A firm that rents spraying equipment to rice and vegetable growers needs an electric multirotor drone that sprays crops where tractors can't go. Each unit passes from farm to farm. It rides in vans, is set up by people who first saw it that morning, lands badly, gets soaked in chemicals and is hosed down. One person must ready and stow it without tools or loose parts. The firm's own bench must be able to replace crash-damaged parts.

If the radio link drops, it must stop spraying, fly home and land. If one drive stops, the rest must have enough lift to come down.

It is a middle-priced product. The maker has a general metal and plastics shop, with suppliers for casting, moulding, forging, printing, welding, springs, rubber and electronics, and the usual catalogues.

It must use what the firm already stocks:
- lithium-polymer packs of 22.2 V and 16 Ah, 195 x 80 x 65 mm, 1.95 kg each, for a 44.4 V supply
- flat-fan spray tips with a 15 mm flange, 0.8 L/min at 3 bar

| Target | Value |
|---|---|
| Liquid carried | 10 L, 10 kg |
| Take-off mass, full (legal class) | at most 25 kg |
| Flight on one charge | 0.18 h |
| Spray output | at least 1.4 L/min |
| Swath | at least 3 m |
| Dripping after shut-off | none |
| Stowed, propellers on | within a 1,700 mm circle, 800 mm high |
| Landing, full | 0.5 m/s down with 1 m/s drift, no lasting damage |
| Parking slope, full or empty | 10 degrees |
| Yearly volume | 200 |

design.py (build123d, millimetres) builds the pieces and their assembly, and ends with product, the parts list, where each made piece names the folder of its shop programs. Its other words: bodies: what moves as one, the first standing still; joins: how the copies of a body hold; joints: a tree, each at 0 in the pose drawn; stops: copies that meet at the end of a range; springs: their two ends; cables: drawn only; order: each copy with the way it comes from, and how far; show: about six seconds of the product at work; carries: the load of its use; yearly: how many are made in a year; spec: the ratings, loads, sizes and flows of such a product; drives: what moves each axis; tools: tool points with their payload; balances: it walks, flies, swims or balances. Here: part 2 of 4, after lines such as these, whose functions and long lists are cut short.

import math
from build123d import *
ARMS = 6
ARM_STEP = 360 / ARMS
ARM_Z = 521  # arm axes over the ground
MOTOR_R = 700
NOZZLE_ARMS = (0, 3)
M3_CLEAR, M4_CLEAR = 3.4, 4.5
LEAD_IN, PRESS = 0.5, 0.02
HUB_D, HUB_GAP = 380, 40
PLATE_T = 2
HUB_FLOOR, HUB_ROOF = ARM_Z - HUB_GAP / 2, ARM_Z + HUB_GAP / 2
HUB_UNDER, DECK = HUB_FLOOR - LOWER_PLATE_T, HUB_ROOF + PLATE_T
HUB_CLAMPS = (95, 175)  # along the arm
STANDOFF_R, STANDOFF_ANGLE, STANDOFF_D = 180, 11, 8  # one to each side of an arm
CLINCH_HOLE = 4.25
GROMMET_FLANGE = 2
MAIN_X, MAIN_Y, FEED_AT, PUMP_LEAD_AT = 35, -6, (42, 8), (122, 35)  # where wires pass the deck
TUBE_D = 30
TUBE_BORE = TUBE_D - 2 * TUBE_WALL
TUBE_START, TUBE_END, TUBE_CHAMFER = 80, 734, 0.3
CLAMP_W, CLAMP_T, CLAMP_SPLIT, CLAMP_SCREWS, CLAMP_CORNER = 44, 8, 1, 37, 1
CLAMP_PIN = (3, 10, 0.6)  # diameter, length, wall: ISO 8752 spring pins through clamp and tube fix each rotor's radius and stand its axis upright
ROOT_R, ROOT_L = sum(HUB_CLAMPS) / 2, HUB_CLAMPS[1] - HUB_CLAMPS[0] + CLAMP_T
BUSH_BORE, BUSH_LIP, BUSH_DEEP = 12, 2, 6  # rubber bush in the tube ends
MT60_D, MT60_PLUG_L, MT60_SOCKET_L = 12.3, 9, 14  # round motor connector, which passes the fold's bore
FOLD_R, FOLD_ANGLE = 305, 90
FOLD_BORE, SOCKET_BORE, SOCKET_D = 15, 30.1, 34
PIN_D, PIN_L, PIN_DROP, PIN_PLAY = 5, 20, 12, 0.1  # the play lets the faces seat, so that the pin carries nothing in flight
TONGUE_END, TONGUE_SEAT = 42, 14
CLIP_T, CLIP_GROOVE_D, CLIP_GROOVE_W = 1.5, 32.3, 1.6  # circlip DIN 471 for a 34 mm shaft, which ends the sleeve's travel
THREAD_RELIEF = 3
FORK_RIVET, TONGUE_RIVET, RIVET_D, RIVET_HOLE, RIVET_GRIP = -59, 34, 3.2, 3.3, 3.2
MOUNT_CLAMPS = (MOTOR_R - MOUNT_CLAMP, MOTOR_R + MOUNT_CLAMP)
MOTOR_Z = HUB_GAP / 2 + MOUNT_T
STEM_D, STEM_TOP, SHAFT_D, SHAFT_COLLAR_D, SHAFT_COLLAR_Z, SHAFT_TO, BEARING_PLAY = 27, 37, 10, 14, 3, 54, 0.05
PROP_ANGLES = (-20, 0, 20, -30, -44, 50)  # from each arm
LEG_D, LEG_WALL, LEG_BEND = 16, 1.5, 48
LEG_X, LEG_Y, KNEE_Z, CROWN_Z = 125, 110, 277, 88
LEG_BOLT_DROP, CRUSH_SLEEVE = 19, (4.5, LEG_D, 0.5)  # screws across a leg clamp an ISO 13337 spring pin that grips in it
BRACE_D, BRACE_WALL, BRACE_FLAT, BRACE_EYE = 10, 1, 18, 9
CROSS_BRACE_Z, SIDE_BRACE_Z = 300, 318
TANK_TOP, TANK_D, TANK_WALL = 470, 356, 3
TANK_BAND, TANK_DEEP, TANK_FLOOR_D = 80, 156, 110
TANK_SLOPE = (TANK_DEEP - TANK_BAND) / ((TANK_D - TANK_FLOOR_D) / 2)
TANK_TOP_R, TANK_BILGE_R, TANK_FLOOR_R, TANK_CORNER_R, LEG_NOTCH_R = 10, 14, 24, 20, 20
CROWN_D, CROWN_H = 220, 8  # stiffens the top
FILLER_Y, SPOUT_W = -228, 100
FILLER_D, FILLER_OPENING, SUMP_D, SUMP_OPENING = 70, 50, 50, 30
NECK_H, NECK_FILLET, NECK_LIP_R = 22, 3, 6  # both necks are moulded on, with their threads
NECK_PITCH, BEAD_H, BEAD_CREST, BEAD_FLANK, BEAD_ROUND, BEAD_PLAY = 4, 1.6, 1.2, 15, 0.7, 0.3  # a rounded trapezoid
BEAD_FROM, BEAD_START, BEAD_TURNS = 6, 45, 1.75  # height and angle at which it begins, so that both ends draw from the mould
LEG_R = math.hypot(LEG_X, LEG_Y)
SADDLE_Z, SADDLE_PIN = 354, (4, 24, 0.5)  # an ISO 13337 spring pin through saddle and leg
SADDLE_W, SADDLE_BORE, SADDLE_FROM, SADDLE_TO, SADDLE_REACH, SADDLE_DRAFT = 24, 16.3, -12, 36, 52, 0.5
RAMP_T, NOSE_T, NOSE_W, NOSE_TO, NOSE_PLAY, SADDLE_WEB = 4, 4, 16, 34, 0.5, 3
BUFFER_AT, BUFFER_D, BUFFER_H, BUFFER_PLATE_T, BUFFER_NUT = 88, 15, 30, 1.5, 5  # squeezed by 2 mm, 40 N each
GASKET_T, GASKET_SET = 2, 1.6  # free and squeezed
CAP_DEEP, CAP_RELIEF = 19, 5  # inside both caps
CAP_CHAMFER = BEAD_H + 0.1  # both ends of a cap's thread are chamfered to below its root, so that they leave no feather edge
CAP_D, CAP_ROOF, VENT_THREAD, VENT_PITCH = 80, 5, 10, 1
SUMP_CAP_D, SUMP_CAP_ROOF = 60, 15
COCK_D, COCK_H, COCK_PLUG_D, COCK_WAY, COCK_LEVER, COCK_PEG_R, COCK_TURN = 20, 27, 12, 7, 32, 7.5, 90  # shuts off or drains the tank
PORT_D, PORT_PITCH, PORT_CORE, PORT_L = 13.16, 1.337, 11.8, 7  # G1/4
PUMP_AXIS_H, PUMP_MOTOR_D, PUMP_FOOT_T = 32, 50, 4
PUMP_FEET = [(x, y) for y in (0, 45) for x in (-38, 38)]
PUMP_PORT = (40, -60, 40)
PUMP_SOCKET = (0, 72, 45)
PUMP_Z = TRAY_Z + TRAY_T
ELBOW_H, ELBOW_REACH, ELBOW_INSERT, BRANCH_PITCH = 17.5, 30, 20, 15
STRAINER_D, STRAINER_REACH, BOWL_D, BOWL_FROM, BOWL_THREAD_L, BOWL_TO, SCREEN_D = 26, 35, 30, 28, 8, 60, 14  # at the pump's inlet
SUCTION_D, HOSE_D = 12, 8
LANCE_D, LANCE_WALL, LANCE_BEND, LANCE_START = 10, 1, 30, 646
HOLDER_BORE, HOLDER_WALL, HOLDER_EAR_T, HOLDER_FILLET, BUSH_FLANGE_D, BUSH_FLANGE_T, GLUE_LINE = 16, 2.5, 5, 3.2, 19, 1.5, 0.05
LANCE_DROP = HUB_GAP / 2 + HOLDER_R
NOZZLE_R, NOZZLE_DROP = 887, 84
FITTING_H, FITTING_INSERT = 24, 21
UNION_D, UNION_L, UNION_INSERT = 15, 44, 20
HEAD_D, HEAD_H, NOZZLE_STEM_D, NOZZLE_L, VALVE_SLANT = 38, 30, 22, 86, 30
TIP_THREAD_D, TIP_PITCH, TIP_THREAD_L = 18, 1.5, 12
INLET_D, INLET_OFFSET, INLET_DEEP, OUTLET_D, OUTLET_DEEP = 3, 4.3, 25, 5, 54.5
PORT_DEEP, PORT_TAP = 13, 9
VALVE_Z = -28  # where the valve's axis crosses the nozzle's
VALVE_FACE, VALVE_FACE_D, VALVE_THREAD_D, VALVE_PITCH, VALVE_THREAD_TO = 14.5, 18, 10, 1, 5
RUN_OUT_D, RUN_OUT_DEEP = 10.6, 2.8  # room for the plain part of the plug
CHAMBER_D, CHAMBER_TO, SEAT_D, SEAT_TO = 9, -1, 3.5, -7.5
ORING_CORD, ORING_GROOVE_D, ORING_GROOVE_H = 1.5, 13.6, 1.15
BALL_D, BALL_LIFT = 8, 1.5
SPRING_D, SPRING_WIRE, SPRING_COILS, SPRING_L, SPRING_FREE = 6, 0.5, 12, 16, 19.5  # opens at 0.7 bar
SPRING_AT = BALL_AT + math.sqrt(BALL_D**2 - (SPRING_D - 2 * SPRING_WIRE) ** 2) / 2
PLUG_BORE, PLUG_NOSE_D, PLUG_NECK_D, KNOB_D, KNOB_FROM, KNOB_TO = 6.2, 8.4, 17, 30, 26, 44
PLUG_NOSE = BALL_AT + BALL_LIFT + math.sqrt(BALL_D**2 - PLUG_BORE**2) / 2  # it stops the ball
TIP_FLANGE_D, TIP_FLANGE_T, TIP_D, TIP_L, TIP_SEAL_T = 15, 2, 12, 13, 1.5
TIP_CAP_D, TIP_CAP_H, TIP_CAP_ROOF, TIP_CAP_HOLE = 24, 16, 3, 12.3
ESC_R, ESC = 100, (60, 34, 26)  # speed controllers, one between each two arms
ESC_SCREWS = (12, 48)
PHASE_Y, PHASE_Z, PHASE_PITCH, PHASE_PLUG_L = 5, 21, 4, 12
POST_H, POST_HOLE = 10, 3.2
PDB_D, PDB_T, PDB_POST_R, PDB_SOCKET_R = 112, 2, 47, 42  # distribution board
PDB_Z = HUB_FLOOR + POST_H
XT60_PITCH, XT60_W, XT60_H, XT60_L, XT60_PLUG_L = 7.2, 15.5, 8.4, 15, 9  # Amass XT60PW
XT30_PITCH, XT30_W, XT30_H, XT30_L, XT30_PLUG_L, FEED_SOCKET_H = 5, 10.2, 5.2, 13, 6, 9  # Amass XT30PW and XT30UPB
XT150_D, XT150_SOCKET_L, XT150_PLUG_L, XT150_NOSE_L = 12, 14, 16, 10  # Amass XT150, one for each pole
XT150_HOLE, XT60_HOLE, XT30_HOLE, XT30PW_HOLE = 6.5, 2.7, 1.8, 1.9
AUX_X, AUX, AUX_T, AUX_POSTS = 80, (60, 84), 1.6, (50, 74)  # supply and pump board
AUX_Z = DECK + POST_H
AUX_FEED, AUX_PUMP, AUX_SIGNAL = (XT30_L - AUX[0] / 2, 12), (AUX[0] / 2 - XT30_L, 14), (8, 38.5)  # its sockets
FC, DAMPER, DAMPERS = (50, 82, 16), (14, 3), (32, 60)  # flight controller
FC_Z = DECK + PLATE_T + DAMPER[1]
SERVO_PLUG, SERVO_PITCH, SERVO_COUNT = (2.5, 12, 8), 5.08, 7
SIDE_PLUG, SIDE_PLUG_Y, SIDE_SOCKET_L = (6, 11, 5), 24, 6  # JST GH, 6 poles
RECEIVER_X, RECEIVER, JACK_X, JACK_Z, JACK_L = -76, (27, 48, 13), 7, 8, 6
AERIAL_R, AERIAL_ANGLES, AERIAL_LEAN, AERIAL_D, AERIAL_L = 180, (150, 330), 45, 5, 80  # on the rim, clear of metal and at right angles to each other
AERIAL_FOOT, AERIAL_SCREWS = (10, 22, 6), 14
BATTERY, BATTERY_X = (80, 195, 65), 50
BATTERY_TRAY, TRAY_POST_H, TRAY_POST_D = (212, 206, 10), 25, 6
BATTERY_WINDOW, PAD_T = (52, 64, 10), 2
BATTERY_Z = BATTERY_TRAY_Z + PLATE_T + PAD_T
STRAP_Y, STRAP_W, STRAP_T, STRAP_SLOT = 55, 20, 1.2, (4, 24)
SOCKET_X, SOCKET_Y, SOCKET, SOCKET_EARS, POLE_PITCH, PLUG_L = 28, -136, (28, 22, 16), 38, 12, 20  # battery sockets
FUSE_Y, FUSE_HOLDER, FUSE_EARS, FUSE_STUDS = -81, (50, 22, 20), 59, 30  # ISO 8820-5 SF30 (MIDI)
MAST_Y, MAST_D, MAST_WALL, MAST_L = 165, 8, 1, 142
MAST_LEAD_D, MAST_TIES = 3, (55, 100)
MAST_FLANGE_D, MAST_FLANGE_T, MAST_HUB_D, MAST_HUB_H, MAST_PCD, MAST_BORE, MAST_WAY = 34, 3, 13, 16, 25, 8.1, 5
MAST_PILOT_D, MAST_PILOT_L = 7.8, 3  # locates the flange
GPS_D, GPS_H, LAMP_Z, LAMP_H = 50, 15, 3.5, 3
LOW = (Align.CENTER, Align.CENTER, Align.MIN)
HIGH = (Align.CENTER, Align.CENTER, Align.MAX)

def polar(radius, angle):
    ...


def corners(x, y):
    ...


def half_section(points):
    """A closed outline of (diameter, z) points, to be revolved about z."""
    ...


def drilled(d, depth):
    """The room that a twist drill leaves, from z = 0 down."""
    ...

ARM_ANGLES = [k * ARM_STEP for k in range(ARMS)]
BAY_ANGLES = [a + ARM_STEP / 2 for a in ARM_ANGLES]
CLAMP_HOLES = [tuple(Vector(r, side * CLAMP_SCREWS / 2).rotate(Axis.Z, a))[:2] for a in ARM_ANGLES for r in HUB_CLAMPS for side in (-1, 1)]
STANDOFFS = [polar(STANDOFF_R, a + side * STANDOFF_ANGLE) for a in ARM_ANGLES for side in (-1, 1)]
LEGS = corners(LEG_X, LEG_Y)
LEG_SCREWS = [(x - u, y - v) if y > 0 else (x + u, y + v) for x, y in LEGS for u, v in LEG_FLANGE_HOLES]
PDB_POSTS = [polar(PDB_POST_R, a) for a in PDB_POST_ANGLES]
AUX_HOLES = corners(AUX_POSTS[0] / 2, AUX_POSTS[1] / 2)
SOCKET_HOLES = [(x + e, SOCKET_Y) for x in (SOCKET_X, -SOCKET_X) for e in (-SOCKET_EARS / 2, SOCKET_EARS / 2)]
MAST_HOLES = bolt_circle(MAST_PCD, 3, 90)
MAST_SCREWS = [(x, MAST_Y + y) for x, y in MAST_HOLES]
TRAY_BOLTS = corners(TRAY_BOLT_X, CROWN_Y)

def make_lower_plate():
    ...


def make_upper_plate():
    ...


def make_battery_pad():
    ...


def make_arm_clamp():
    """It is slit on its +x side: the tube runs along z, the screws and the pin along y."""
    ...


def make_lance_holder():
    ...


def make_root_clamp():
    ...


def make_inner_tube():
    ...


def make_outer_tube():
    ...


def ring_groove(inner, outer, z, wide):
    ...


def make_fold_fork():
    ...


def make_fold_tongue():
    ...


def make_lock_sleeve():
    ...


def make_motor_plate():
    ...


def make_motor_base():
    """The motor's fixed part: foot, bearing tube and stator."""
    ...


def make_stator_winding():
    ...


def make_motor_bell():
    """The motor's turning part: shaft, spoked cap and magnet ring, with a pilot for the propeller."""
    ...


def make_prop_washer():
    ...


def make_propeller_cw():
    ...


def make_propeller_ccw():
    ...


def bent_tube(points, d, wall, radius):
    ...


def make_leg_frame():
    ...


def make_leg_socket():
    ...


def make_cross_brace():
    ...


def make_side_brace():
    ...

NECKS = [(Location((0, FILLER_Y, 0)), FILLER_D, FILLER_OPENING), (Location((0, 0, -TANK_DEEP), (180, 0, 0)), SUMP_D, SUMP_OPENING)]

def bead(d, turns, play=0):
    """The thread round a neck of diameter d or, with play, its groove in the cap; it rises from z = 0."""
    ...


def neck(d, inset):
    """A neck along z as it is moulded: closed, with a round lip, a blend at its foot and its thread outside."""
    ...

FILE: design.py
def tank_body(inset=0):
    """The outside of the tank, or, inset by its wall, the room inside."""
    far = SPOUT_W / 2 - FILLER_Y + 2
    floor_r = TANK_FLOOR_D / 2 - inset * (math.hypot(1, TANK_SLOPE) - 1) / TANK_SLOPE
    floor_z = inset - TANK_DEEP
    with BuildSketch(Plane.XZ) as bowl:
        Polygon((0, floor_z), (floor_r, floor_z), (far, floor_z + (far - floor_r) * TANK_SLOPE), (far, 1), (0, 1), align=None)
        fillet(bowl.vertices().group_by(Axis.Y)[0].sort_by(Axis.X)[-1], TANK_FLOOR_R - inset)
    with BuildPart() as body:
        with BuildSketch(Plane.XY.offset(-inset)) as plan:
            with Locations(Rot(0, 0, -90)):
                Circle(TANK_D / 2 - inset)
            with Locations((0, FILLER_Y / 2)):
                SlotCenterToCenter(-FILLER_Y, SPOUT_W - 2 * inset, rotation=90)
            with Locations(corners(LEG_X + TANK_D / 4, LEG_Y + TANK_D / 4)):
                RectangleRounded(TANK_D / 2 + 2 * (LEG_NOTCH_R + inset), TANK_D / 2 + 2 * (LEG_NOTCH_R + inset), LEG_NOTCH_R + inset, mode=Mode.SUBTRACT)
            rim = plan.vertices().filter_by(lambda v: abs(math.hypot(v.X, v.Y) - TANK_D / 2 + inset) < 0.01 and min(abs(v.X), abs(v.Y)) > 1)
            notches, spout = rim.filter_by(lambda v: abs(v.X) > SPOUT_W / 2 + 1), rim.filter_by(lambda v: abs(v.X) <= SPOUT_W / 2 + 1)
            fillet(notches, TANK_CORNER_R - inset)
            fillet([plan.vertices().sort_by_distance(v)[0] for v in spout], TANK_CORNER_R + inset)
        extrude(amount=-TANK_DEEP - 1)
        revolve(bowl.sketch, axis=Axis.Z, mode=Mode.INTERSECT)
        fillet(body.faces().sort_by(Axis.Z)[-1].edges(), TANK_TOP_R - inset)
        fillet(body.faces().filter_by(GeomType.CONE).sort_by(SortBy.AREA)[-1].edges().filter_by(lambda e: min(math.hypot(v.X, v.Y) for v in e.vertices()) > LEG_X), TANK_BILGE_R - inset)
        revolve(half_section([(0, -inset), (CROWN_D, -inset), (CROWN_D / 3, CROWN_H - inset), (0, CROWN_H - inset)]), axis=Axis.Z)
        for place, d, _ in NECKS:
            with Locations(place):
                add(neck(d, inset))
    return body.part


def make_tank():
    with BuildPart() as tank:
        add(tank_body())
        add(tank_body(TANK_WALL), mode=Mode.SUBTRACT)
        for place, _, opening in NECKS:
            with Locations(place * Pos(0, 0, NECK_H)):
                Hole(opening / 2, 2 * TANK_WALL)
    return tank.part


def ramp(x, under=0):
    """A point on the tank's cone or under it, from a saddle's pin."""
    return x, TANK_TOP - TANK_DEEP + (LEG_R + x - TANK_FLOOR_D / 2) * TANK_SLOPE - SADDLE_Z - under


def saddle_core(end):
    """Half of a saddle's bore, which widens from the middle to the end at this height."""
    waist = (SADDLE_FROM + SADDLE_TO) / 2
    wide, chamfer_z = SADDLE_BORE + 2 * abs(end - waist) * math.tan(math.radians(SADDLE_DRAFT)), end - math.copysign(LEAD_IN, end)
    with BuildPart() as core:
        revolve(half_section([(0, waist), (SADDLE_BORE, waist), (wide, chamfer_z), (wide + 2 * LEAD_IN, end), (0, end)]), axis=Axis.Z)
    return core.part


def make_tank_saddle():
    """The leg runs along z and the pin along y; the ramp reaches toward -x, under the tank, and the nose stands in its notch."""
    tip, nose = -SADDLE_REACH, NOSE_PLAY - LEG_NOTCH_R
    back = nose + NOSE_T
    with BuildPart() as saddle:
        with BuildSketch(Plane.XZ):  # nose
            Polygon(ramp(nose - 1, 1), ramp(back, 1), (back, NOSE_TO), (nose - 1, NOSE_TO), align=None)
        extrude(amount=NOSE_W / 2, both=True, taper=SADDLE_DRAFT)
        Cylinder(-nose, 2 * SADDLE_TO, mode=Mode.INTERSECT)
        with BuildSketch(Plane.XZ):  # ramp
            Polygon(ramp(tip), ramp(tip, RAMP_T), ramp(back, RAMP_T), ramp(back), align=None)
        extrude(amount=SADDLE_W / 2, both=True, taper=SADDLE_DRAFT)
        with BuildSketch(Plane.XZ):  # web
            Polygon(ramp(tip + 1, RAMP_T - 1), (-SADDLE_W / 2, SADDLE_FROM + 2), (0, SADDLE_FROM + 2), (0, NOSE_TO - 1), (back - 1, NOSE_TO - 1), ramp(back - 1, RAMP_T - 1), align=None)
        extrude(amount=SADDLE_WEB / 2, both=True, taper=SADDLE_DRAFT)
        with Locations((0, 0, SADDLE_FROM)):  # collar
            Cylinder(SADDLE_W / 2, SADDLE_TO - SADDLE_FROM, align=LOW)
        for end in (SADDLE_FROM, SADDLE_TO):
            add(saddle_core(end), mode=Mode.SUBTRACT)
        with Locations(Plane.XZ):
            Hole(SADDLE_PIN[0] / 2)
    return saddle.part


def cap_outside(d, height, roof):
    """A screw cap's outside; z = 0 is the inside of its roof, and it opens toward -z."""
    return [(d - 1.5, roof - height), (d, roof - height + 0.75), (d, roof - 2), (d - 4, roof)]


def cap_inside(thread_d, height, roof, relief_w):
    return [(thread_d, roof - height), (thread_d, -relief_w), (thread_d + 0.6, -relief_w), (thread_d + 0.6, 0)]


CAP_BEAD_Z = BEAD_FROM - NECK_H - GASKET_SET  # where the neck's thread begins in a cap that is done up


def cap_bore(neck_d):
    """A tank cap's inside before its thread is cut, from the rim to the gasket's seat."""
    core, thread_to = neck_d + 2 * BEAD_PLAY, -GASKET_T - CAP_RELIEF
    root = core + 2 * CAP_CHAMFER
    return [(root, -CAP_DEEP), (core, CAP_CHAMFER - CAP_DEEP), (core, thread_to - CAP_CHAMFER), (root, thread_to), (root, -GASKET_T), (core, -GASKET_T), (core, 0)]


def tank_cap(d, roof, neck_d, port_d):
    with BuildPart() as cap:
        revolve(half_section([*cap_bore(neck_d)[::-1], *cap_outside(d, CAP_DEEP + roof, roof), (port_d, roof), (port_d, 0)]), axis=Axis.Z)
        for turn in range(-1, 3):
            with Locations(Location((0, 0, CAP_BEAD_Z + turn * NECK_PITCH), BEAD_START)):
                add(bead(neck_d, 1, BEAD_PLAY), mode=Mode.SUBTRACT)
    return cap.part


def make_filler_cap():
    return tank_cap(CAP_D, CAP_ROOF, FILLER_D, VENT_THREAD)


def make_sump_cap():
    return tank_cap(SUMP_CAP_D, SUMP_CAP_ROOF, SUMP_D, PORT_D)


def gasket(outside, inside):
    with BuildPart() as ring:
        Cylinder(outside / 2, GASKET_T, align=HIGH)
        Hole(inside / 2)
    return ring.part


def make_filler_gasket():
    return gasket(FILLER_D + 0.8, FILLER_OPENING)


def make_sump_gasket():
    return gasket(SUMP_D + 0.8, SUMP_OPENING)


# ---- Lances and nozzles
LANCE_CORNERS = [(0, 0, 0), (NOZZLE_R - LANCE_START, 0, 0), (NOZZLE_R - LANCE_START, 0, LANCE_DROP - NOZZLE_DROP + FITTING_H - FITTING_INSERT)]


def make_lance():
    return bent_tube(LANCE_CORNERS, LANCE_D, LANCE_WALL, LANCE_BEND)


VALVE = Location((0, 0, VALVE_Z), (0, 90 + VALVE_SLANT, 0))  # its z is s
HEAD_CONE_Z = -HEAD_H - (HEAD_D - NOZZLE_STEM_D) / 2 / math.tan(math.radians(VALVE_SLANT))
TIP_ROOT_D = TIP_THREAD_D - 1.6 * TIP_PITCH
NOZZLE_OUTSIDE = [(TIP_THREAD_D - 2, -NOZZLE_L), (TIP_THREAD_D, 1 - NOZZLE_L), (TIP_THREAD_D, TIP_THREAD_L - THREAD_RELIEF - NOZZLE_L), (TIP_ROOT_D, TIP_THREAD_L - THREAD_RELIEF - NOZZLE_L), (TIP_ROOT_D, TIP_THREAD_L - NOZZLE_L), (NOZZLE_STEM_D, TIP_THREAD_L - NOZZLE_L), (NOZZLE_STEM_D, HEAD_CONE_Z), (HEAD_D, -HEAD_H), (HEAD_D, -4), (HEAD_D - 8, 0)]


def make_nozzle_body():
    with BuildPart() as body:
        revolve(half_section([(0, -NOZZLE_L), *NOZZLE_OUTSIDE, (0, 0)]), axis=Axis.Z)
        Cylinder(PORT_D / 2, PORT_TAP, align=HIGH, mode=Mode.SUBTRACT)
        Cylinder(PORT_CORE / 2, PORT_DEEP, align=HIGH, mode=Mode.SUBTRACT)
        with Locations((-INLET_OFFSET, 0)):
            add(drilled(INLET_D, INLET_DEEP), mode=Mode.SUBTRACT)
        with Locations(Location((0, 0, -NOZZLE_L), (180, 0, 0))):
            add(drilled(OUTLET_D, OUTLET_DEEP), mode=Mode.SUBTRACT)
        with Locations(VALVE * Pos(0, 0, VALVE_FACE)):
            Cylinder(VALVE_FACE_D / 2, HEAD_D, align=LOW, mode=Mode.SUBTRACT)
            Cylinder(ORING_GROOVE_D / 2, ORING_GROOVE_H, align=HIGH, mode=Mode.SUBTRACT)
            Cylinder(RUN_OUT_D / 2, RUN_OUT_DEEP, align=HIGH, mode=Mode.SUBTRACT)
            Cylinder(VALVE_THREAD_D / 2, VALVE_FACE - VALVE_THREAD_TO, align=HIGH, mode=Mode.SUBTRACT)
            add(drilled(CHAMBER_D, VALVE_FACE - CHAMBER_TO), mode=Mode.SUBTRACT)
            add(drilled(SEAT_D, VALVE_FACE - SEAT_TO), mode=Mode.SUBTRACT)
    return body.part


PLUG_THREAD = (VALVE_THREAD_TO + 1.5, VALVE_FACE - ORING_CORD)
PLUG_OUTSIDE = [(PLUG_NOSE_D, PLUG_NOSE), (PLUG_NOSE_D, PLUG_THREAD[0] - 0.8), (VALVE_THREAD_D, PLUG_THREAD[0]), (VALVE_THREAD_D, VALVE_FACE), (PLUG_NECK_D, VALVE_FACE), (PLUG_NECK_D, KNOB_FROM), (KNOB_D - 4, KNOB_FROM), (KNOB_D, KNOB_FROM + 2), (KNOB_D, KNOB_TO - 3), (KNOB_D - 6, KNOB_TO)]


def make_valve_plug():
    with BuildPart() as plug:
        revolve(half_section([(PLUG_BORE, PLUG_NOSE), *PLUG_OUTSIDE, (0, KNOB_TO), (0, SPRING_AT + SPRING_L), (PLUG_BORE, SPRING_AT + SPRING_L)]), axis=Axis.Z)
    return plug.part


def make_valve_spring():
    with BuildPart() as spring:
        Cylinder(SPRING_D / 2, SPRING_L, align=LOW)
        Hole(SPRING_D / 2 - SPRING_WIRE)
    return spring.part


def make_tip_cap():
    with BuildPart() as cap:
        revolve(half_section([*cap_inside(TIP_THREAD_D, TIP_CAP_H, TIP_CAP_ROOF, THREAD_RELIEF)[::-1], *cap_outside(TIP_CAP_D, TIP_CAP_H, TIP_CAP_ROOF), (TIP_CAP_HOLE, TIP_CAP_ROOF), (TIP_CAP_HOLE, 0)]), axis=Axis.Z)
    return cap.part


# ---- Mast
def make_mast():
    with BuildPart() as mast:
        Cylinder(MAST_D / 2, MAST_L, align=LOW)
        Hole(MAST_D / 2 - MAST_WALL)
    return mast.part


MAST_FLANGE_OUTSIDE = [(MAST_HUB_D - 1, MAST_HUB_H), (MAST_HUB_D, MAST_HUB_H - 0.5), (MAST_HUB_D, MAST_FLANGE_T), (MAST_FLANGE_D - 1, MAST_FLANGE_T), (MAST_FLANGE_D, MAST_FLANGE_T - 0.5), (MAST_FLANGE_D, 0)]
MAST_FLANGE_INSIDE = [(MAST_BORE + 1, MAST_HUB_H), (MAST_BORE, MAST_HUB_H - 0.5), (MAST_BORE, MAST_FLANGE_T), (MAST_WAY, MAST_FLANGE_T), (MAST_WAY, -MAST_PILOT_L)]
MAST_PILOT = [(MAST_PILOT_D - 1, -MAST_PILOT_L), (MAST_PILOT_D, 0.5 - MAST_PILOT_L), (MAST_PILOT_D, 0)]


def make_mast_flange():
    with BuildPart() as flange:
        revolve(half_section(MAST_FLANGE_OUTSIDE + MAST_PILOT[::-1] + MAST_FLANGE_INSIDE[::-1]), axis=Axis.Z)
        with Locations(MAST_HOLES):
            Hole(M3_CLEAR / 2)
    return flange.part


# ---- Boards
def make_power_board():
    with BuildPart() as board:
        Cylinder(PDB_D / 2, PDB_T, align=LOW)
        with Locations(PDB_POSTS):
            Hole(POST_HOLE / 2)
        with Locations((MAIN_X, MAIN_Y), (-MAIN_X, MAIN_Y)):
            Hole(XT150_HOLE / 2)
        with PolarLocations(PDB_SOCKET_R, ARMS, start_angle=BAY_ANGLES[0]):
            with GridLocations(0, XT60_PITCH, 1, 2):
                Hole(XT60_HOLE / 2)
        with Locations(FEED_AT):
            with GridLocations(XT30_PITCH, 0, 2, 1):
                Hole(XT30_HOLE / 2)
    return board.part


def make_supply_board():
    with BuildPart() as board:
        Box(*AUX, AUX_T, align=LOW)
        with Locations(AUX_HOLES):
            Hole(POST_HOLE / 2)
        with Locations(AUX_FEED, AUX_PUMP):
            with GridLocations(0, XT30_PITCH, 1, 2):
                Hole(XT30PW_HOLE / 2)
    return board.part


# ---- Bought fasteners
def screw(d, length, head, key):
    """head: its outline as (diameter, z), from the bearing face up."""
    top = head[-1][1]
    with BuildPart() as bolt:
        revolve(half_section([(0, -length), (0.76 * d, -length), (d, 0.12 * d - length), (d, 0), *head, (0, top)]), axis=Axis.Z)
        with BuildSketch(Plane.XY.offset(top)):
            RegularPolygon(key / 2, 6, major_radius=False)
        extrude(amount=-0.55 * top, mode=Mode.SUBTRACT)
    return bolt.part


def make_cap_screw(length):
    return screw(3, length, [(5.5, 0), (5.5, 2.7), (5, 3)], 2.5)  # ISO 4762 M3


def make_button_screw(d, length):
    return screw(d, length, [(1.9 * d, 0), (1.9 * d, 0.08 * d), (1.55 * d, 0.35 * d), (0.85 * d, 0.55 * d)], {3: 2, 4: 2.5}[d])  # ISO 7380


def make_lock_nut(d):
    flats = {3: 5.5, 4: 7}[d]  # ISO 10511
    with BuildPart() as nut:
        with BuildSketch():
            RegularPolygon(flats / 2, 6, major_radius=False)
        extrude(amount=0.8 * d)
        Cylinder(0.46 * flats, d + 1, align=LOW)
        Hole(d / 2)
    return nut.part


def make_flange_nut():
    with BuildPart() as nut:
        add(make_lock_nut(3))
        Cylinder(8 / 2, 0.7, align=LOW)
        Hole(3 / 2)
    return nut.part


def make_clinch_nut():
    """Its shank stands in the sheet, above z = 0."""
    with BuildPart() as nut:
        Cylinder(CLINCH_HOLE / 2, 1.4, align=LOW)
        Cylinder(6.35 / 2, 1.5, align=HIGH)
        Hole(3 / 2)
    return nut.part


def make_circlip():
    inner, lug, back, gap, wide, hole = CLIP_GROOVE_D / 2, 5.4, 3.8, 5, 5.5, 2.5
    across = (gap + wide) / 2
    with BuildPart() as ring:
        with BuildSketch():
            with Locations((0, 0.2 * back)):
                Circle(inner + 0.8 * back)
            with Locations((-across, -0.6 * inner), (across, -0.6 * inner)):
                Rectangle(wide, inner + lug, align=(Align.CENTER, Align.MAX))
            Circle(inner + lug, mode=Mode.INTERSECT)
            Circle(inner, mode=Mode.SUBTRACT)
            Rectangle(gap, inner + 2 * lug, align=(Align.CENTER, Align.MAX), mode=Mode.SUBTRACT)
            with Locations([(side * across, -inner - lug / 3) for side in (-1, 1)]):
                Circle(hole / 2, mode=Mode.SUBTRACT)
        extrude(amount=CLIP_T)
    return ring.part


def make_spring_pin(d, length, wall):
    """As it sits in a hole of its nominal size, from z = 0 down."""
    with BuildPart() as pin:
        Cylinder(d / 2, length, align=HIGH)
        chamfer(pin.edges().filter_by(GeomType.CIRCLE), 0.4 * wall)
        Hole(d / 2 - wall)
        Box(0.12 * d, d, length, align=(Align.CENTER, Align.MAX, Align.MAX), mode=Mode.SUBTRACT)
    return pin.part


def make_standoff(d, tap, length):
    with BuildPart() as post:
        Cylinder(d / 2, length, align=LOW)
        Hole(tap / 2)
    return post.part


def make_fold_pin():
    with BuildPart() as pin:
        Cylinder(PIN_D / 2, PIN_L, align=LOW)
        chamfer(pin.edges().filter_by(GeomType.CIRCLE), 0.5)
    return pin.part


def make_rivet():
    with BuildPart() as rivet:
        revolve(half_section([(0, 0.4), (2, 0.4), (2, 1.3), (4.4, 1.05), (6.7, 0.45), (6.7, 0), (RIVET_D, 0), (RIVET_D, -RIVET_GRIP), (4.6, -RIVET_GRIP - 0.8), (3.4, -RIVET_GRIP - RIVET_D), (0, -RIVET_GRIP - RIVET_D)]), axis=Axis.Z)
    return rivet.part


def make_buffer_plate():
    """The steel end of a rubber buffer, with its closed nut; it hangs from z = 0."""
    with BuildPart() as plate:
        Cylinder(BUFFER_D / 2, BUFFER_PLATE_T, align=HIGH)
        Cylinder(7 / 2, BUFFER_NUT + 1, align=HIGH)
        Cylinder(4 / 2, BUFFER_NUT, align=HIGH, mode=Mode.SUBTRACT)
    return plate.part


def make_buffer():
    with BuildPart() as rubber:
        with Locations((0, 0, -BUFFER_PLATE_T)):
            Cylinder(BUFFER_D / 2, BUFFER_H - BUFFER_PLATE_T, align=HIGH)
        fillet(rubber.edges().group_by(Axis.Z)[0], 1)
        Cylinder(7 / 2, BUFFER_NUT + 1, align=HIGH, mode=Mode.SUBTRACT)
    return rubber.part


def make_lance_bush():
    with BuildPart() as bush:
        Cylinder(BUSH_FLANGE_D / 2, CLAMP_T + 2 * BUSH_FLANGE_T)
        fillet(bush.edges().filter_by(GeomType.CIRCLE), BUSH_FLANGE_T / 2)
        revolve(ring_groove(HOLDER_BORE - 2 * GLUE_LINE, BUSH_FLANGE_D, -CLAMP_T / 2, CLAMP_T), axis=Axis.Z, mode=Mode.SUBTRACT)
        Hole(LANCE_D / 2 + GLUE_LINE)
    return bush.part


def make_grommet(hole, bore, flange, groove=PLATE_T):
    with BuildPart() as grommet:
        with Locations((0, 0, GROMMET_FLANGE / 2), (0, 0, -groove - GROMMET_FLANGE / 2)):
            Cylinder(flange / 2, GROMMET_FLANGE)
        fillet(grommet.edges(), 0.4 * GROMMET_FLANGE)
        Cylinder(hole / 2, groove, align=HIGH)
        Hole(bore / 2)
    return grommet.part


def make_tube_bush():
    with BuildPart() as bush:
        revolve(half_section([(BUSH_BORE + 2, BUSH_LIP), (TUBE_D - 2, BUSH_LIP), (TUBE_D, 0), (TUBE_BORE + 0.3, 0), (TUBE_BORE + 0.3, 1 - BUSH_DEEP), (TUBE_BORE - 1, -BUSH_DEEP), (TUBE_BORE - 5, -BUSH_DEEP), (BUSH_BORE + 3, -2), (BUSH_BORE, -2), (BUSH_BORE, BUSH_LIP - 1)]), axis=Axis.Z)
    return bush.part


def make_tie(tube, lead):
    """A cable tie round a tube along z and a lead that lies on its -y side."""
    apart, lean = (tube + lead) / 2, math.degrees(math.asin((tube - lead) / (tube + lead)))
    with BuildPart() as tie:
        with BuildSketch():
            for band, mode in ((1, Mode.ADD), (0, Mode.SUBTRACT)):
                (x1, y1), (x2, y2) = polar(tube / 2 + band, -lean), polar(lead / 2 + band, -lean)
                with BuildLine():
                    ThreePointArc((x1, y1), (0, tube / 2 + band), (-x1, y1))
                    Line((-x1, y1), (-x2, y2 - apart))
                    ThreePointArc((-x2, y2 - apart), (0, -apart - lead / 2 - band), (x2, y2 - apart))
                    Line((x2, y2 - apart), (x1, y1))
                make_face(mode=mode)
            with Locations((0, -apart - lead / 2 - 2.2)):
                Rectangle(5, 3.6)
        extrude(amount=1.8, both=True)
    return tie.part


# ---- Bought electrics
PHASE_PLUG = (3 * PHASE_PITCH + 4, 8)
PLUG_NOSE_L = 5  # how far the small plugs go into their sockets


def make_speed_controller():
    length, wide, high = ESC
    with BuildPart() as case:
        Box(*ESC, align=(Align.MIN, Align.CENTER, Align.MIN))
        chamfer(case.edges().filter_by(Axis.Z), 1.5)
        with Locations((length / 2 + 12, 0, high)):
            with GridLocations(0, 4.5, 1, 7):
                Box(length, 3, 8, align=HIGH, mode=Mode.SUBTRACT)  # cooling fins
        with Locations((0, PHASE_Y, PHASE_Z)):
            Box(2 * PLUG_NOSE_L, PHASE_PLUG[0] - 2, PHASE_PLUG[1] - 2, mode=Mode.SUBTRACT)
        with Locations([(x, 0) for x in ESC_SCREWS]):
            Cylinder(3 / 2, 6, align=LOW, mode=Mode.SUBTRACT)
    return case.part


def make_plug(length, wide, high, nose=PLUG_NOSE_L, wall=1):
    """A cable plug: its grip lies along +x, its nose along -x."""
    with BuildPart() as plug:
        Box(length, wide, high, align=(Align.MIN, Align.CENTER, Align.CENTER))
        Box(nose, wide - 2 * wall + PRESS, high - 2 * wall + PRESS, align=(Align.MAX, Align.CENTER, Align.CENTER))
        chamfer(plug.edges().filter_by(Axis.X).group_by(Axis.Y)[-1], high / 8)
    return plug.part


def make_socket(length, wide, high):
    """The socket for such a plug, with its mouth at x = 0."""
    with BuildPart() as socket:
        Box(length, wide, high, align=(Align.MAX, Align.CENTER, Align.CENTER))
        Box(2 * PLUG_NOSE_L, wide - 2, high - 2, mode=Mode.SUBTRACT)
    return socket.part


def round_nose(d, length):
    with BuildPart() as nose:
        Cylinder(d / 2 - 1, length, align=HIGH)
        with Locations((d / 2 - 2, 0)):
            Box(2, d, length, align=(Align.MIN, Align.CENTER, Align.MAX), mode=Mode.SUBTRACT)  # key
    return nose.part


def make_round_plug(d, length, nose=PLUG_NOSE_L):
    with BuildPart() as plug:
        Cylinder(d / 2, length, align=LOW)
        add(round_nose(d + PRESS, nose))
    return plug.part


def make_round_socket(d, length, nose=PLUG_NOSE_L):
    with BuildPart() as socket:
        Cylinder(d / 2, length, align=HIGH)
        add(round_nose(d, nose), mode=Mode.SUBTRACT)
    return socket.part


def make_fuse_holder():
    with BuildPart() as holder:
        Box(*FUSE_HOLDER, align=LOW)
        chamfer(holder.edges().group_by(Axis.Z)[-1], 2)
        with BuildSketch():
            SlotCenterToCenter(FUSE_EARS, 9)
            with GridLocations(FUSE_EARS, 0, 2, 1):
                Circle(M3_CLEAR / 2, mode=Mode.SUBTRACT)
        extrude(amount=3)
    return holder.part


def make_battery_socket():
    wide, length, high = SOCKET
    with BuildPart() as socket:
        Box(*SOCKET, align=LOW)
        with BuildSketch():
            SlotCenterToCenter(SOCKET_EARS, 9)
            with GridLocations(SOCKET_EARS, 0, 2, 1):
                Circle(M3_CLEAR / 2, mode=Mode.SUBTRACT)
        extrude(amount=3)
        with Locations((0, -length / 2, high / 2)):
            Box(wide - 4, 24, high - 4, mode=Mode.SUBTRACT)
    return socket.part


SERVO_X = [(k - (SERVO_COUNT - 1) / 2) * SERVO_PITCH for k in range(SERVO_COUNT)]


def make_flight_controller():
    with BuildPart() as case:
        Box(*FC, align=LOW)
        fillet(case.edges().filter_by(Axis.Z), 5)
        chamfer(case.edges().group_by(Axis.Z)[-1], 1.5)
        with Locations([(x, FC[1] / 2, FC[2] / 2) for x in SERVO_X]):
            Box(SERVO_PLUG[0], 2 * PLUG_NOSE_L, SERVO_PLUG[2], mode=Mode.SUBTRACT)
        with Locations([(side * FC[0] / 2, SIDE_PLUG_Y, FC[2] / 2) for side in (-1, 1)]):
            Box(2 * PLUG_NOSE_L, SIDE_PLUG[1] - 2, SIDE_PLUG[2] - 2, mode=Mode.SUBTRACT)
        with Locations((0, -12, FC[2])):
            Cylinder(4, 1.6)  # status lamp
    return case.part


def make_servo_plug():
    with BuildPart() as plug:
        with Locations((0, -PLUG_NOSE_L, 0)):
            Box(SERVO_PLUG[0] + PRESS, SERVO_PLUG[1] + PLUG_NOSE_L, SERVO_PLUG[2] + PRESS, align=(Align.CENTER, Align.MIN, Align.CENTER))
    return plug.part


def make_damper():
    with BuildPart() as pad:
        Box(DAMPER[0], DAMPER[0], DAMPER[1], align=LOW)
    return pad.part


def make_receiver():
    with BuildPart() as case:
        Box(*RECEIVER, align=LOW)
        fillet(case.edges().filter_by(Axis.Z), 3)
        with Locations([Plane((side * JACK_X, -RECEIVER[1] / 2, JACK_Z), z_dir=(0, -1, 0)) for side in (-1, 1)]):
            Cylinder(2, JACK_L, align=LOW)  # jacks for the aerials' leads
    return case.part


def make_aerial():
    """A sleeve dipole that leans toward +x, on a foot with two tapped holes."""
    with BuildPart() as aerial:
        Box(*AERIAL_FOOT, align=LOW)
        fillet(aerial.edges().filter_by(Axis.Z), 3)
        with Locations(Location((0, 0, AERIAL_FOOT[2]), (0, AERIAL_LEAN, 0))):
            Sphere(0.8 * AERIAL_D)
            Cylinder(AERIAL_D / 2, AERIAL_L, align=LOW)
        with GridLocations(0, AERIAL_SCREWS, 1, 2):
            Cylinder(3 / 2, AERIAL_FOOT[2] - 1, align=LOW, mode=Mode.SUBTRACT)
    return aerial.part


def make_gps():
    with BuildPart() as case:
        Cylinder(GPS_D / 2, GPS_H, align=LOW)
        fillet(case.edges().group_by(Axis.Z)[-1], 8)
        chamfer(case.edges().group_by(Axis.Z)[0], 3)
        with Locations([(x, -y) for x, y in MAST_HOLES]):
            Cylinder(3 / 2, 7, align=LOW, mode=Mode.SUBTRACT)
        Cylinder(MAST_D / 2, MAST_PILOT_L + 0.5, align=LOW, mode=Mode.SUBTRACT)
    return case.part


def make_status_lamp():
    """The lens round the satellite receiver, over its ring of lamps."""
    with BuildPart() as lens:
        revolve(half_section([(GPS_D, 0), (GPS_D + 2, 0.5), (GPS_D + 2, LAMP_H - 0.5), (GPS_D, LAMP_H)]), axis=Axis.Z)
    return lens.part


BALANCE_PLUG, BALANCE_AT = (8, 20, 14), Location((-BATTERY[0] / 4, -BATTERY[1] / 2, 0.7 * BATTERY[2]), (0, 0, -90))


def make_battery():
    with BuildPart() as pack:
        Box(*BATTERY, align=LOW)
        fillet(pack.edges(), 4)
        with Locations(BALANCE_AT):
            Box(2 * PLUG_NOSE_L, BALANCE_PLUG[1] - 2, BALANCE_PLUG[2] - 2, mode=Mode.SUBTRACT)
    return pack.part


def make_strap():
    under = PLATE_T + PAD_T
    with BuildPart() as strap:
        with BuildSketch(Plane.XZ):
            for band, mode in ((STRAP_T, Mode.ADD), (0, Mode.SUBTRACT)):
                with Locations((0, (BATTERY[2] - under) / 2)):
                    RectangleRounded(BATTERY[0] + 2 * band, BATTERY[2] + under + 2 * band, 0.05 + band, mode=mode)
        extrude(amount=STRAP_W / 2, both=True)
        with Locations((0, 0, BATTERY[2] + STRAP_T)):
            Box(BATTERY[0] - 20, STRAP_W, STRAP_T, align=LOW)  # the end that is folded back
    return strap.part


# ---- Bought parts that carry liquid
PUMP_AXIS = Location((0, 0, PUMP_AXIS_H), (-90, 0, 0))  # its z runs to the rear
PUMP_PLUG = (10, 10, 5.5)
ARMATURE = [(6, -40), (6, -8), (32, -8), (32, 44), (6, 44), (6, PUMP_SOCKET[1])]


def make_pump_body():
    x, y, z = PUMP_PORT
    with BuildPart() as pump:
        with Locations(PUMP_AXIS):
            add(revolve(half_section([(0, -34), (56, -34), (56, -18), (PUMP_MOTOR_D, -15), (PUMP_MOTOR_D, 54), (52, 54), (52, 68), (44, PUMP_SOCKET[1]), (0, PUMP_SOCKET[1])]), axis=Axis.Z, mode=Mode.PRIVATE))
        with BuildSketch(Plane.XY.offset(6)):  # valve head
            with Locations((0, y + 2)):
                RectangleRounded(58, 54, 6)
        extrude(amount=55)
        with BuildSketch(Plane.XY.offset(61)):  # valve covers and screw heads
            with Locations((0, y + 15)):
                SlotOverall(36, 18)
            with Locations((-11, y - 10), (11, y - 10)):
                Circle(7)
            with Locations([(u, y + 2 + v) for u in (-24, 24) for v in (-21, 0, 21)]):
                Circle(3)
        extrude(amount=3)
        with BuildSketch(Plane.XZ.offset(-y + 25)):  # bypass valve
            with Locations((0, PUMP_AXIS_H)):
                RectangleRounded(42, 40, 5)
        extrude(amount=26, taper=5)
        with BuildSketch():  # feet
            with Locations([(0, v) for _, v in PUMP_FEET[::2]]):
                SlotCenterToCenter(2 * PUMP_FEET[1][0], 18)
            with Locations(PUMP_FEET):
                Circle(M4_CLEAR / 2, mode=Mode.SUBTRACT)
        extrude(amount=PUMP_FOOT_T)
        with Locations((0, 22, 0)):
            Box(30, 62, 14, align=LOW)
        with Locations(Plane.YZ.shift_origin((0, y, z))):
            Cylinder(10, 2 * x)
            Cylinder(4, 2 * x, mode=Mode.SUBTRACT)
            with Locations((0, 0, x), (0, 0, -x)):
                Cylinder(PORT_D / 2, 2 * PORT_TAP, mode=Mode.SUBTRACT)
        with Locations(PUMP_AXIS):
            add(revolve(half_section([(0, -40.1), (6.06, -40.1), (6.06, -9), (34, -9), (34, 45), (6.06, 45), (6.06, PUMP_SOCKET[1]), (0, PUMP_SOCKET[1])]), axis=Axis.Z, mode=Mode.PRIVATE), mode=Mode.SUBTRACT)
        with Locations(PUMP_SOCKET):
            Box(PUMP_PLUG[1] - 2, 2 * PLUG_NOSE_L, PUMP_PLUG[2] - 2, mode=Mode.SUBTRACT)
    return pump.part


def make_pump_armature():
    with BuildPart() as armature:
        revolve(half_section([(0, ARMATURE[0][1]), *ARMATURE, (0, ARMATURE[-1][1])]), axis=Axis.Z)
    return armature.part


def port_stub():
    """A G1/4 thread that points to -z, under its hexagon."""
    with BuildPart() as stub:
        with BuildSketch():
            RegularPolygon(17 / 2, 6, major_radius=False)
        extrude(amount=5.5)
        Cylinder(PORT_D / 2, PORT_L, align=HIGH)
    return stub.part


def push_in(body, reach):
    """Adds a mouth for the suction hose, toward +x, to the body of a fitting."""
    with BuildPart() as fitting:
        add(body)
        with Locations(Plane((reach, 0, ELBOW_H), z_dir=(1, 0, 0))):
            Cylinder(SUCTION_D / 2 + 2.5, 3, align=HIGH)  # release collar
            with Locations((0, 0, -3)):
                Cylinder(SUCTION_D / 2 + 3.5, reach - 3, align=HIGH)
            Cylinder(SUCTION_D / 2, ELBOW_INSERT, align=HIGH, mode=Mode.SUBTRACT)
            Cylinder(COCK_WAY / 2, reach, align=HIGH, mode=Mode.SUBTRACT)
    return fitting.part


COCK_PLUG = [(COCK_PLUG_D, ELBOW_H - 8), (COCK_PLUG_D, COCK_H - 4), (COCK_PLUG_D + 2, COCK_H - 4), (COCK_PLUG_D + 2, COCK_H - 2), (COCK_PLUG_D, COCK_H - 2), (COCK_PLUG_D, COCK_H)]


def make_cock_body():
    with BuildPart() as blank:
        add(port_stub())
        with Locations((0, 0, 5.5)):
            Cylinder(COCK_D / 2, COCK_H - 5.5, align=LOW)
    with BuildPart() as body:
        add(push_in(blank.part, ELBOW_REACH))
        revolve(half_section([(0, -PORT_L), (8, -PORT_L), (8, COCK_PLUG[0][1]), *[(d + BEARING_PLAY, z) for d, z in COCK_PLUG], (0, COCK_H)]), axis=Axis.Z, mode=Mode.SUBTRACT)
        with Locations((COCK_PEG_R, 0, COCK_H)):
            Cylinder(1, 2, align=LOW)  # the lever's stop
    return body.part


def make_cock_lever():
    """The plug, drawn open, and the lever that turns it."""
    with BuildPart() as lever:
        revolve(half_section([(0, COCK_PLUG[0][1]), *COCK_PLUG, (0, COCK_H)]), axis=Axis.Z)
        with BuildSketch(Plane.XY.offset(COCK_H)):
            Circle(COCK_D / 2)
            with Locations((-COCK_LEVER / 2, 0)):
                SlotOverall(COCK_LEVER, 8)
        extrude(amount=4)
        with BuildSketch(Plane.XY.offset(COCK_H)):
            SlotArc(CenterArc((0, 0), COCK_PEG_R, -COCK_TURN, COCK_TURN, mode=Mode.PRIVATE), 2.02)
        extrude(amount=2.5, mode=Mode.SUBTRACT)
        with Locations((0, 0, ELBOW_H + COCK_WAY / 2)):
            Cylinder(4, ELBOW_H, align=HIGH, mode=Mode.SUBTRACT)
        with Locations(Plane((0, 0, ELBOW_H), z_dir=(1, 0, 0))):
            Cylinder(COCK_WAY / 2 - 0.1, COCK_PLUG_D, align=LOW, mode=Mode.SUBTRACT)
    return lever.part


SCREEN_FROM, BOWL_WALL = ELBOW_H - 6, (BOWL_D - STRAINER_D) / 2

def make_strainer_head():
    with BuildPart() as blank:
        add(port_stub())
        with Locations((0, 0, 5.5)):
            Cylinder(STRAINER_D / 2, BOWL_FROM + BOWL_THREAD_L - 5.5, align=LOW)
    with BuildPart() as head:
        add(push_in(blank.part, STRAINER_REACH))
        with Locations((0, 0, SCREEN_FROM)):
            Cylinder(STRAINER_D / 2 - 3, BOWL_TO, align=LOW, mode=Mode.SUBTRACT)
        Hole(4)
    return head.part


def make_strainer_bowl():
    with BuildPart() as bowl:
        with Locations((0, 0, BOWL_FROM)):
            Cylinder(BOWL_D / 2, BOWL_TO - BOWL_FROM, align=LOW)
            fillet(bowl.edges().group_by(Axis.Z)[-1], 4)
            Cylinder(STRAINER_D / 2, BOWL_THREAD_L, align=LOW, mode=Mode.SUBTRACT)
            Cylinder(STRAINER_D / 2 - 1.5, BOWL_TO - BOWL_FROM - BOWL_WALL, align=LOW, mode=Mode.SUBTRACT)
    return bowl.part


def make_strainer():
    length = BOWL_TO - BOWL_WALL - SCREEN_FROM
    with BuildPart() as screen:
        Cylinder(SCREEN_D / 2, length, align=LOW)
        Hole(SCREEN_D / 2 - 1.5)
        with PolarLocations(SCREEN_D / 2, 6):
            with Locations((0, 0, length / 2)):
                Box(5, 4, length - 6, mode=Mode.SUBTRACT)  # windows, covered with 80 mesh
    return screen.part


def make_branch_elbow():
    """A G1/4 push-in elbow: the thread points to -z, two hoses come from +x."""
    with BuildPart() as elbow:
        add(port_stub())
        Cylinder(7.5, ELBOW_H, align=LOW)
        with BuildSketch(Plane.YZ.offset(-9)):
            with Locations((0, ELBOW_H)):
                SlotOverall(BRANCH_PITCH + HOSE_D + 7, HOSE_D + 7)
        extrude(amount=ELBOW_REACH + 6)
        with Locations([Plane((ELBOW_REACH, side * BRANCH_PITCH / 2, ELBOW_H), z_dir=(1, 0, 0)) for side in (-1, 1)]):
            Cylinder(HOSE_D / 2 + 2.5, 3, align=HIGH)  # release collar
            Cylinder(HOSE_D / 2, ELBOW_INSERT, align=HIGH, mode=Mode.SUBTRACT)
            Cylinder(HOSE_D / 2 - 1.5, ELBOW_REACH + 2, align=HIGH, mode=Mode.SUBTRACT)
        with Locations((0, 0, ELBOW_H)):
            Cylinder(4, ELBOW_H + PORT_L, align=HIGH, mode=Mode.SUBTRACT)
            Box(6, BRANCH_PITCH + 2, 4, mode=Mode.SUBTRACT)
    return elbow.part


def compression_nut(top):
    with BuildPart() as nut:
        with BuildSketch(Plane.XY.offset(top)):
            RegularPolygon(17 / 2, 6, major_radius=False)
        extrude(amount=-13)
    return nut.part


def make_lance_fitting():
    with BuildPart() as fitting:
        with BuildSketch():
            RegularPolygon(17 / 2, 6, major_radius=False)
        extrude(amount=5.5)
        revolve(half_section([(0, -PORT_L), (PORT_D, -PORT_L), (PORT_D, 0), (14, 0), (14, FITTING_H), (0, FITTING_H)]), axis=Axis.Z)
        add(compression_nut(FITTING_H))
        Hole(7.5 / 2)
        with Locations((0, 0, FITTING_H)):
            Cylinder(LANCE_D / 2, FITTING_INSERT, align=HIGH, mode=Mode.SUBTRACT)
    return fitting.part


def make_union():
    back = UNION_INSERT - UNION_L
    with BuildPart() as union:
        revolve(half_section([(0, UNION_INSERT), (UNION_D, UNION_INSERT), (UNION_D, back + 3), (UNION_D - 2, back + 3), (UNION_D - 2, back), (0, back)]), axis=Axis.Z)
        add(compression_nut(UNION_INSERT))
        Hole(HOSE_D / 2 - 1)
        Cylinder(LANCE_D / 2, UNION_INSERT, align=LOW, mode=Mode.SUBTRACT)
        with Locations((0, 0, back)):
            Cylinder(HOSE_D / 2, UNION_INSERT, align=LOW, mode=Mode.SUBTRACT)
    return union.part


def make_vent():
    with BuildPart() as plug:
        with BuildSketch():
            RegularPolygon(14 / 2, 6, major_radius=False)
        extrude(amount=4)
        Cylinder(VENT_THREAD / 2, CAP_ROOF, align=HIGH)
        Hole(4 / 2)
    return plug.part


def make_valve_ball():
    with BuildPart() as ball:
        Sphere(BALL_D / 2)
    return ball.part


def make_o_ring(bore):
    with BuildPart() as ring:
        Torus((bore + ORING_CORD) / 2, ORING_CORD / 2)
    return ring.part


def make_spray_tip():
    """A flat-fan tip: its flange lies under z = 0 and it sprays toward +z."""
    with BuildPart() as tip:
        revolve(half_section([(OUTLET_D, -TIP_FLANGE_T), (TIP_FLANGE_D, -TIP_FLANGE_T), (TIP_FLANGE_D, 0), (TIP_D, 0), (TIP_D, TIP_L - 3), (TIP_D - 3, TIP_L), (1, TIP_L), (1, TIP_L - 3), (OUTLET_D, TIP_L - 6)]), axis=Axis.Z)
        with BuildSketch(Plane.YZ):
            Polygon((0, TIP_L - 2.5), (1.2, TIP_L + 0.1), (-1.2, TIP_L + 0.1), align=None)
        extrude(amount=TIP_D, both=True, mode=Mode.SUBTRACT)
    return tip.part


def make_tip_seal():
    with BuildPart() as seal:
        Cylinder(TIP_FLANGE_D / 2, TIP_SEAL_T, align=HIGH)
        Hole(OUTLET_D / 2 + 1)
    return seal.part


# ---- Places
FLIP, ABOUT = Rot(180, 0, 0), Rot(0, 0, 180)
OUTWARD = Location(Plane((0, 0, 0), x_dir=(0, 1, 0), z_dir=(1, 0, 0)))  # z along the arm, y up
ARM = [Pos(0, 0, ARM_Z) * Rot(0, 0, a) for a in ARM_ANGLES]
BAY = [Pos(0, 0, HUB_FLOOR) * Rot(0, 0, a - ARM_STEP / 2) for a in ARM_ANGLES]  # each holds the controller of its arm
FOLD = [arm * Pos(FOLD_R, 0, 0) * OUTWARD * Rot(0, 0, 90) for arm in ARM]  # all arms fold sideways, so that the blades stay level
MOTOR = [arm * Pos(MOTOR_R, 0, MOTOR_Z) for arm in ARM]
BELL = [motor * Rot(0, 0, a) for motor, a in zip(MOTOR, PROP_ANGLES)]
SPRAY_ARM = [ARM[k] for k in NOZZLE_ARMS]
PLAIN_ARMS = [k for k in range(ARMS) if k not in NOZZLE_ARMS]
NOZZLE = [arm * Pos(NOZZLE_R, 0, -NOZZLE_DROP) * ABOUT for arm in SPRAY_ARM]
TIP = [nozzle * Pos(0, 0, -NOZZLE_L - 0.8 * TIP_SEAL_T - TIP_FLANGE_T) * FLIP for nozzle in NOZZLE]
FILLER = Pos(0, FILLER_Y, TANK_TOP + NECK_H + GASKET_SET)
SUMP = Pos(0, 0, TANK_TOP - TANK_DEEP - NECK_H - GASKET_SET) * FLIP
PUMP = Pos(0, 0, PUMP_Z)
PUMP_IN, PUMP_OUT = (PUMP * Location(Plane((side * PUMP_PORT[0], *PUMP_PORT[1:]), x_dir=(0, 0, 1), z_dir=(side, 0, 0))) for side in (-1, 1))
COCK = SUMP * Pos(0, 0, SUMP_CAP_ROOF) * Rot(0, 0, 134)
SADDLES = [Location((x, y, SADDLE_Z), math.degrees(math.atan2(y, x))) for x, y in LEGS]
PUMP_PLUG_AT = PUMP * Pos(PUMP_SOCKET) * Rot(0, 0, 90)
FRAME_SIDES = (Location(), ABOUT)
XT60_AT = [bay * Pos(PDB_SOCKET_R + XT60_L, 0, POST_H + PDB_T + XT60_H / 2) for bay in BAY]
PDB_TOP, AUX_TOP = PDB_Z + PDB_T, AUX_Z + AUX_T
FEED_SOCKET = Location(Plane((*FEED_AT, PDB_TOP + FEED_SOCKET_H), x_dir=(0, 0, 1), z_dir=(0, 1, 0)))
MAIN_SOCKETS = [Pos(side * MAIN_X, MAIN_Y, PDB_TOP + XT150_SOCKET_L) * turn for side, turn in zip((1, -1), FRAME_SIDES)]
INLET_SOCKET = Pos(AUX_X - AUX[0] / 2, AUX_FEED[1], AUX_TOP + XT30_H / 2) * ABOUT
PUMP_LEAD_SOCKET = Pos(AUX_X + AUX[0] / 2, AUX_PUMP[1], AUX_TOP + XT30_H / 2)
SIGNAL_SOCKET = Pos(AUX_X + AUX_SIGNAL[0], AUX_SIGNAL[1] + SIDE_SOCKET_L / 2, AUX_TOP + SIDE_PLUG[2] / 2) * Rot(0, 0, 90)
AERIALS = [Location((*polar(AERIAL_R, a), DECK), a) for a in AERIAL_ANGLES]
PHASE_AT = [bay * Pos(ESC_R, PHASE_Y, PHASE_Z) * ABOUT for bay in BAY]
BATTERY_AT = [Pos(x, 0, BATTERY_Z) for x in (BATTERY_X, -BATTERY_X)]
BATTERY_PLUG_AT = [Pos(x, SOCKET_Y - SOCKET[1] / 2, DECK + SOCKET[2] / 2) * Rot(0, 0, -90) for x in (SOCKET_X, -SOCKET_X)]
SIDE_PLUG_AT = [Pos(side * FC[0] / 2, SIDE_PLUG_Y, FC_Z + FC[2] / 2) * Rot(0, 0, 90 - 90 * side) for side in (1, -1)]
TIED_LEGS = [(LEG_X, -LEG_Y, 45), (-LEG_X, LEG_Y, 225), (LEG_X, LEG_Y, 135)]  # two carry a hose, one the pump's lead


def facing(at, way):
    return Location(Plane(at, z_dir=way))


def upright(spots, z):
    return [Pos(x, y, z) for x, y in spots]


def hanging(spots, z):
    return [Pos(x, y, z) * FLIP for x, y in spots]


BRACE_OUT = LEG_D / 2 + BRACE_WALL  # from a leg's axis to the middle of a brace
BRACE_BOLTS = [facing((x, y, CROSS_BRACE_Z), (0, y, 0)) for x, y in LEGS] + [facing((x, y, SIDE_BRACE_Z), (x, 0, 0)) for x, y in LEGS]
SOCKET_BOLTS = [facing((x, y, HUB_UNDER - LEG_BOLT_DROP), (0, y, 0)) for x, y in LEGS]
RIVETS = [fold * facing((side * SOCKET_D / 2, 0, z), (side, 0, 0)) for fold in FOLD for z in (FORK_RIVET, TONGUE_RIVET) for side in (1, -1)]

MOTOR_PLUG_R = TUBE_END + BUSH_LIP - MT60_PLUG_L
CROSS_BOLTS = BRACE_BOLTS + upright(TRAY_BOLTS, CROWN_Z)

if __name__ == "__main__":
    root_clamp, arm_clamp, clamp_pin, inner_tube, outer_tube, tube_bush = make_root_clamp(), make_arm_clamp(), make_spring_pin(*CLAMP_PIN), make_inner_tube(), make_outer_tube(), make_tube_bush()
    fork, tongue, sleeve, pin, stop_ring, drag_ring, rivet = make_fold_fork(), make_fold_tongue(), make_lock_sleeve(), make_fold_pin(), make_circlip(), make_o_ring(SOCKET_D), make_rivet()
    motor_plate, base, winding, motor_bell = make_motor_plate(), make_motor_base(), make_stator_winding(), make_motor_bell()
    motor_plug, motor_socket = make_round_plug(MT60_D, MT60_PLUG_L), make_round_socket(MT60_D, MT60_SOCKET_L)
    prop_cw, prop_ccw, prop_washer = make_propeller_cw(), make_propeller_ccw(), make_prop_washer()
    leg_frame, leg_socket, cross_brace, side_brace, crush_sleeve = make_leg_frame(), make_leg_socket(), make_cross_brace(), make_side_brace(), make_spring_pin(*CRUSH_SLEEVE)
    saddle, saddle_pin, buffer, buffer_plate = make_tank_saddle(), make_spring_pin(*SADDLE_PIN), make_buffer(), make_buffer_plate()
    lance, lance_holder, lance_bush, union, fitting = make_lance(), make_lance_holder(), make_lance_bush(), make_union(), make_lance_fitting()
    nozzle_body, ball, spring, plug = make_nozzle_body(), make_valve_ball(), make_valve_spring(), make_valve_plug()
    o_ring, tip, tip_seal, tip_cap = make_o_ring(VALVE_THREAD_D), make_spray_tip(), make_tip_seal(), make_tip_cap()
    arm_tie, leg_tie, lead_tie, mast_tie = make_tie(TUBE_D, HOSE_D), make_tie(LEG_D, HOSE_D), make_tie(LEG_D, 5), make_tie(MAST_D, MAST_LEAD_D)
    standoff, tray_post, board_post = make_standoff(STANDOFF_D, 4, HUB_GAP), make_standoff(TRAY_POST_D, 3, TRAY_POST_H), make_standoff(TRAY_POST_D, 3, POST_H)
    esc, phase_plug, xt60_socket, xt60_plug = make_speed_controller(), make_plug(PHASE_PLUG_L, *PHASE_PLUG), make_socket(XT60_L + 2, XT60_W, XT60_H), make_plug(XT60_PLUG_L, XT60_W, XT60_H)
    xt30_socket, xt30_plug = make_socket(XT30_L + 2, XT30_W, XT30_H), make_plug(XT30_PLUG_L, XT30_W, XT30_H)
    xt150_socket, xt150_plug = make_round_socket(XT150_D, XT150_SOCKET_L, XT150_NOSE_L), make_round_plug(XT150_D, XT150_PLUG_L, XT150_NOSE_L)
    battery, balance_plug, pad, strap, battery_socket, battery_plug = make_battery(), make_plug(*BALANCE_PLUG), make_battery_pad(), make_strap(), make_battery_socket(), make_plug(PLUG_L, SOCKET[0], SOCKET[2], 12, 2)
    damper, servo_plug, side_plug, mast_flange, aerial = make_damper(), make_servo_plug(), make_plug(*SIDE_PLUG), make_mast_flange(), make_aerial()
    m3x20, m3x45, m3x50, m3_nut, m4_nut, flange_nut, clinch_nut = make_cap_screw(20), make_cap_screw(45), make_cap_screw(50), make_lock_nut(3), make_lock_nut(4), make_flange_nut(), make_clinch_nut()
    m3x6, m3x8, m3x10, m3x25, m4x6, m4x10, m4x12, m4x25 = (make_button_screw(*size) for size in ((3, 6), (3, 8), (3, 10), (3, 25), (4, 6), (4, 10), (4, 12), (4, 25)))
    assembly = Compound(children=[
        Pos(0, 0, HUB_UNDER) * make_lower_plate(),  # Lower plate-1
        Pos(0, 0, HUB_ROOF) * make_upper_plate(),  # Upper plate-1
        *[at * standoff for at in upright(STANDOFFS, HUB_FLOOR)],  # Hub standoff
        *[at * m4x10 for at in hanging(STANDOFFS, HUB_UNDER) + upright(STANDOFFS, DECK) + upright(LEG_SCREWS, HUB_FLOOR)],  # Frame screw
        *[arm * Pos(ROOT_R, 0, 0) * root_clamp for arm in ARM],  # Root clamp
        *[arm * Pos(r, 0, 0) * OUTWARD * arm_clamp for arm in ARM for r in MOUNT_CLAMPS],  # Arm clamp
        *[arm * Pos(r, 0, HUB_GAP / 2) * clamp_pin for arm in ARM for r in (HUB_CLAMPS[0], *MOUNT_CLAMPS)],  # Clamp pin
        *[at * m3x50 for at in upright(CLAMP_HOLES, DECK)],  # Clamp screw
        *[at * m3_nut for at in hanging(CLAMP_HOLES, HUB_UNDER) + hanging(SOCKET_HOLES + MAST_SCREWS, HUB_ROOF)],  # Small nut
        *[fold * Pos(0, 0, TUBE_START - FOLD_R) * inner_tube for fold in FOLD],  # Inner tube
        *[fold * Pos(0, 0, TONGUE_SEAT) * outer_tube for fold in FOLD],  # Outer tube
        *[arm * Pos(r, 0, 0) * OUTWARD * way * tube_bush for arm in ARM for r, way in ((TUBE_START, FLIP), (TUBE_END, Location()))],  # Tube bush
        *[arm * Pos(MOTOR_PLUG_R, 0, 0) * OUTWARD * motor_plug for arm in ARM],  # Motor plug
        *[arm * Pos(MOTOR_PLUG_R, 0, 0) * OUTWARD * motor_socket for arm in ARM],  # Motor socket
        *[fold * fork for fold in FOLD],  # Fold fork
        *[fold * tongue for fold in FOLD],  # Fold tongue
        *[fold * facing((-PIN_L / 2, -PIN_DROP, 0), (1, 0, 0)) * pin for fold in FOLD],  # Fold pin
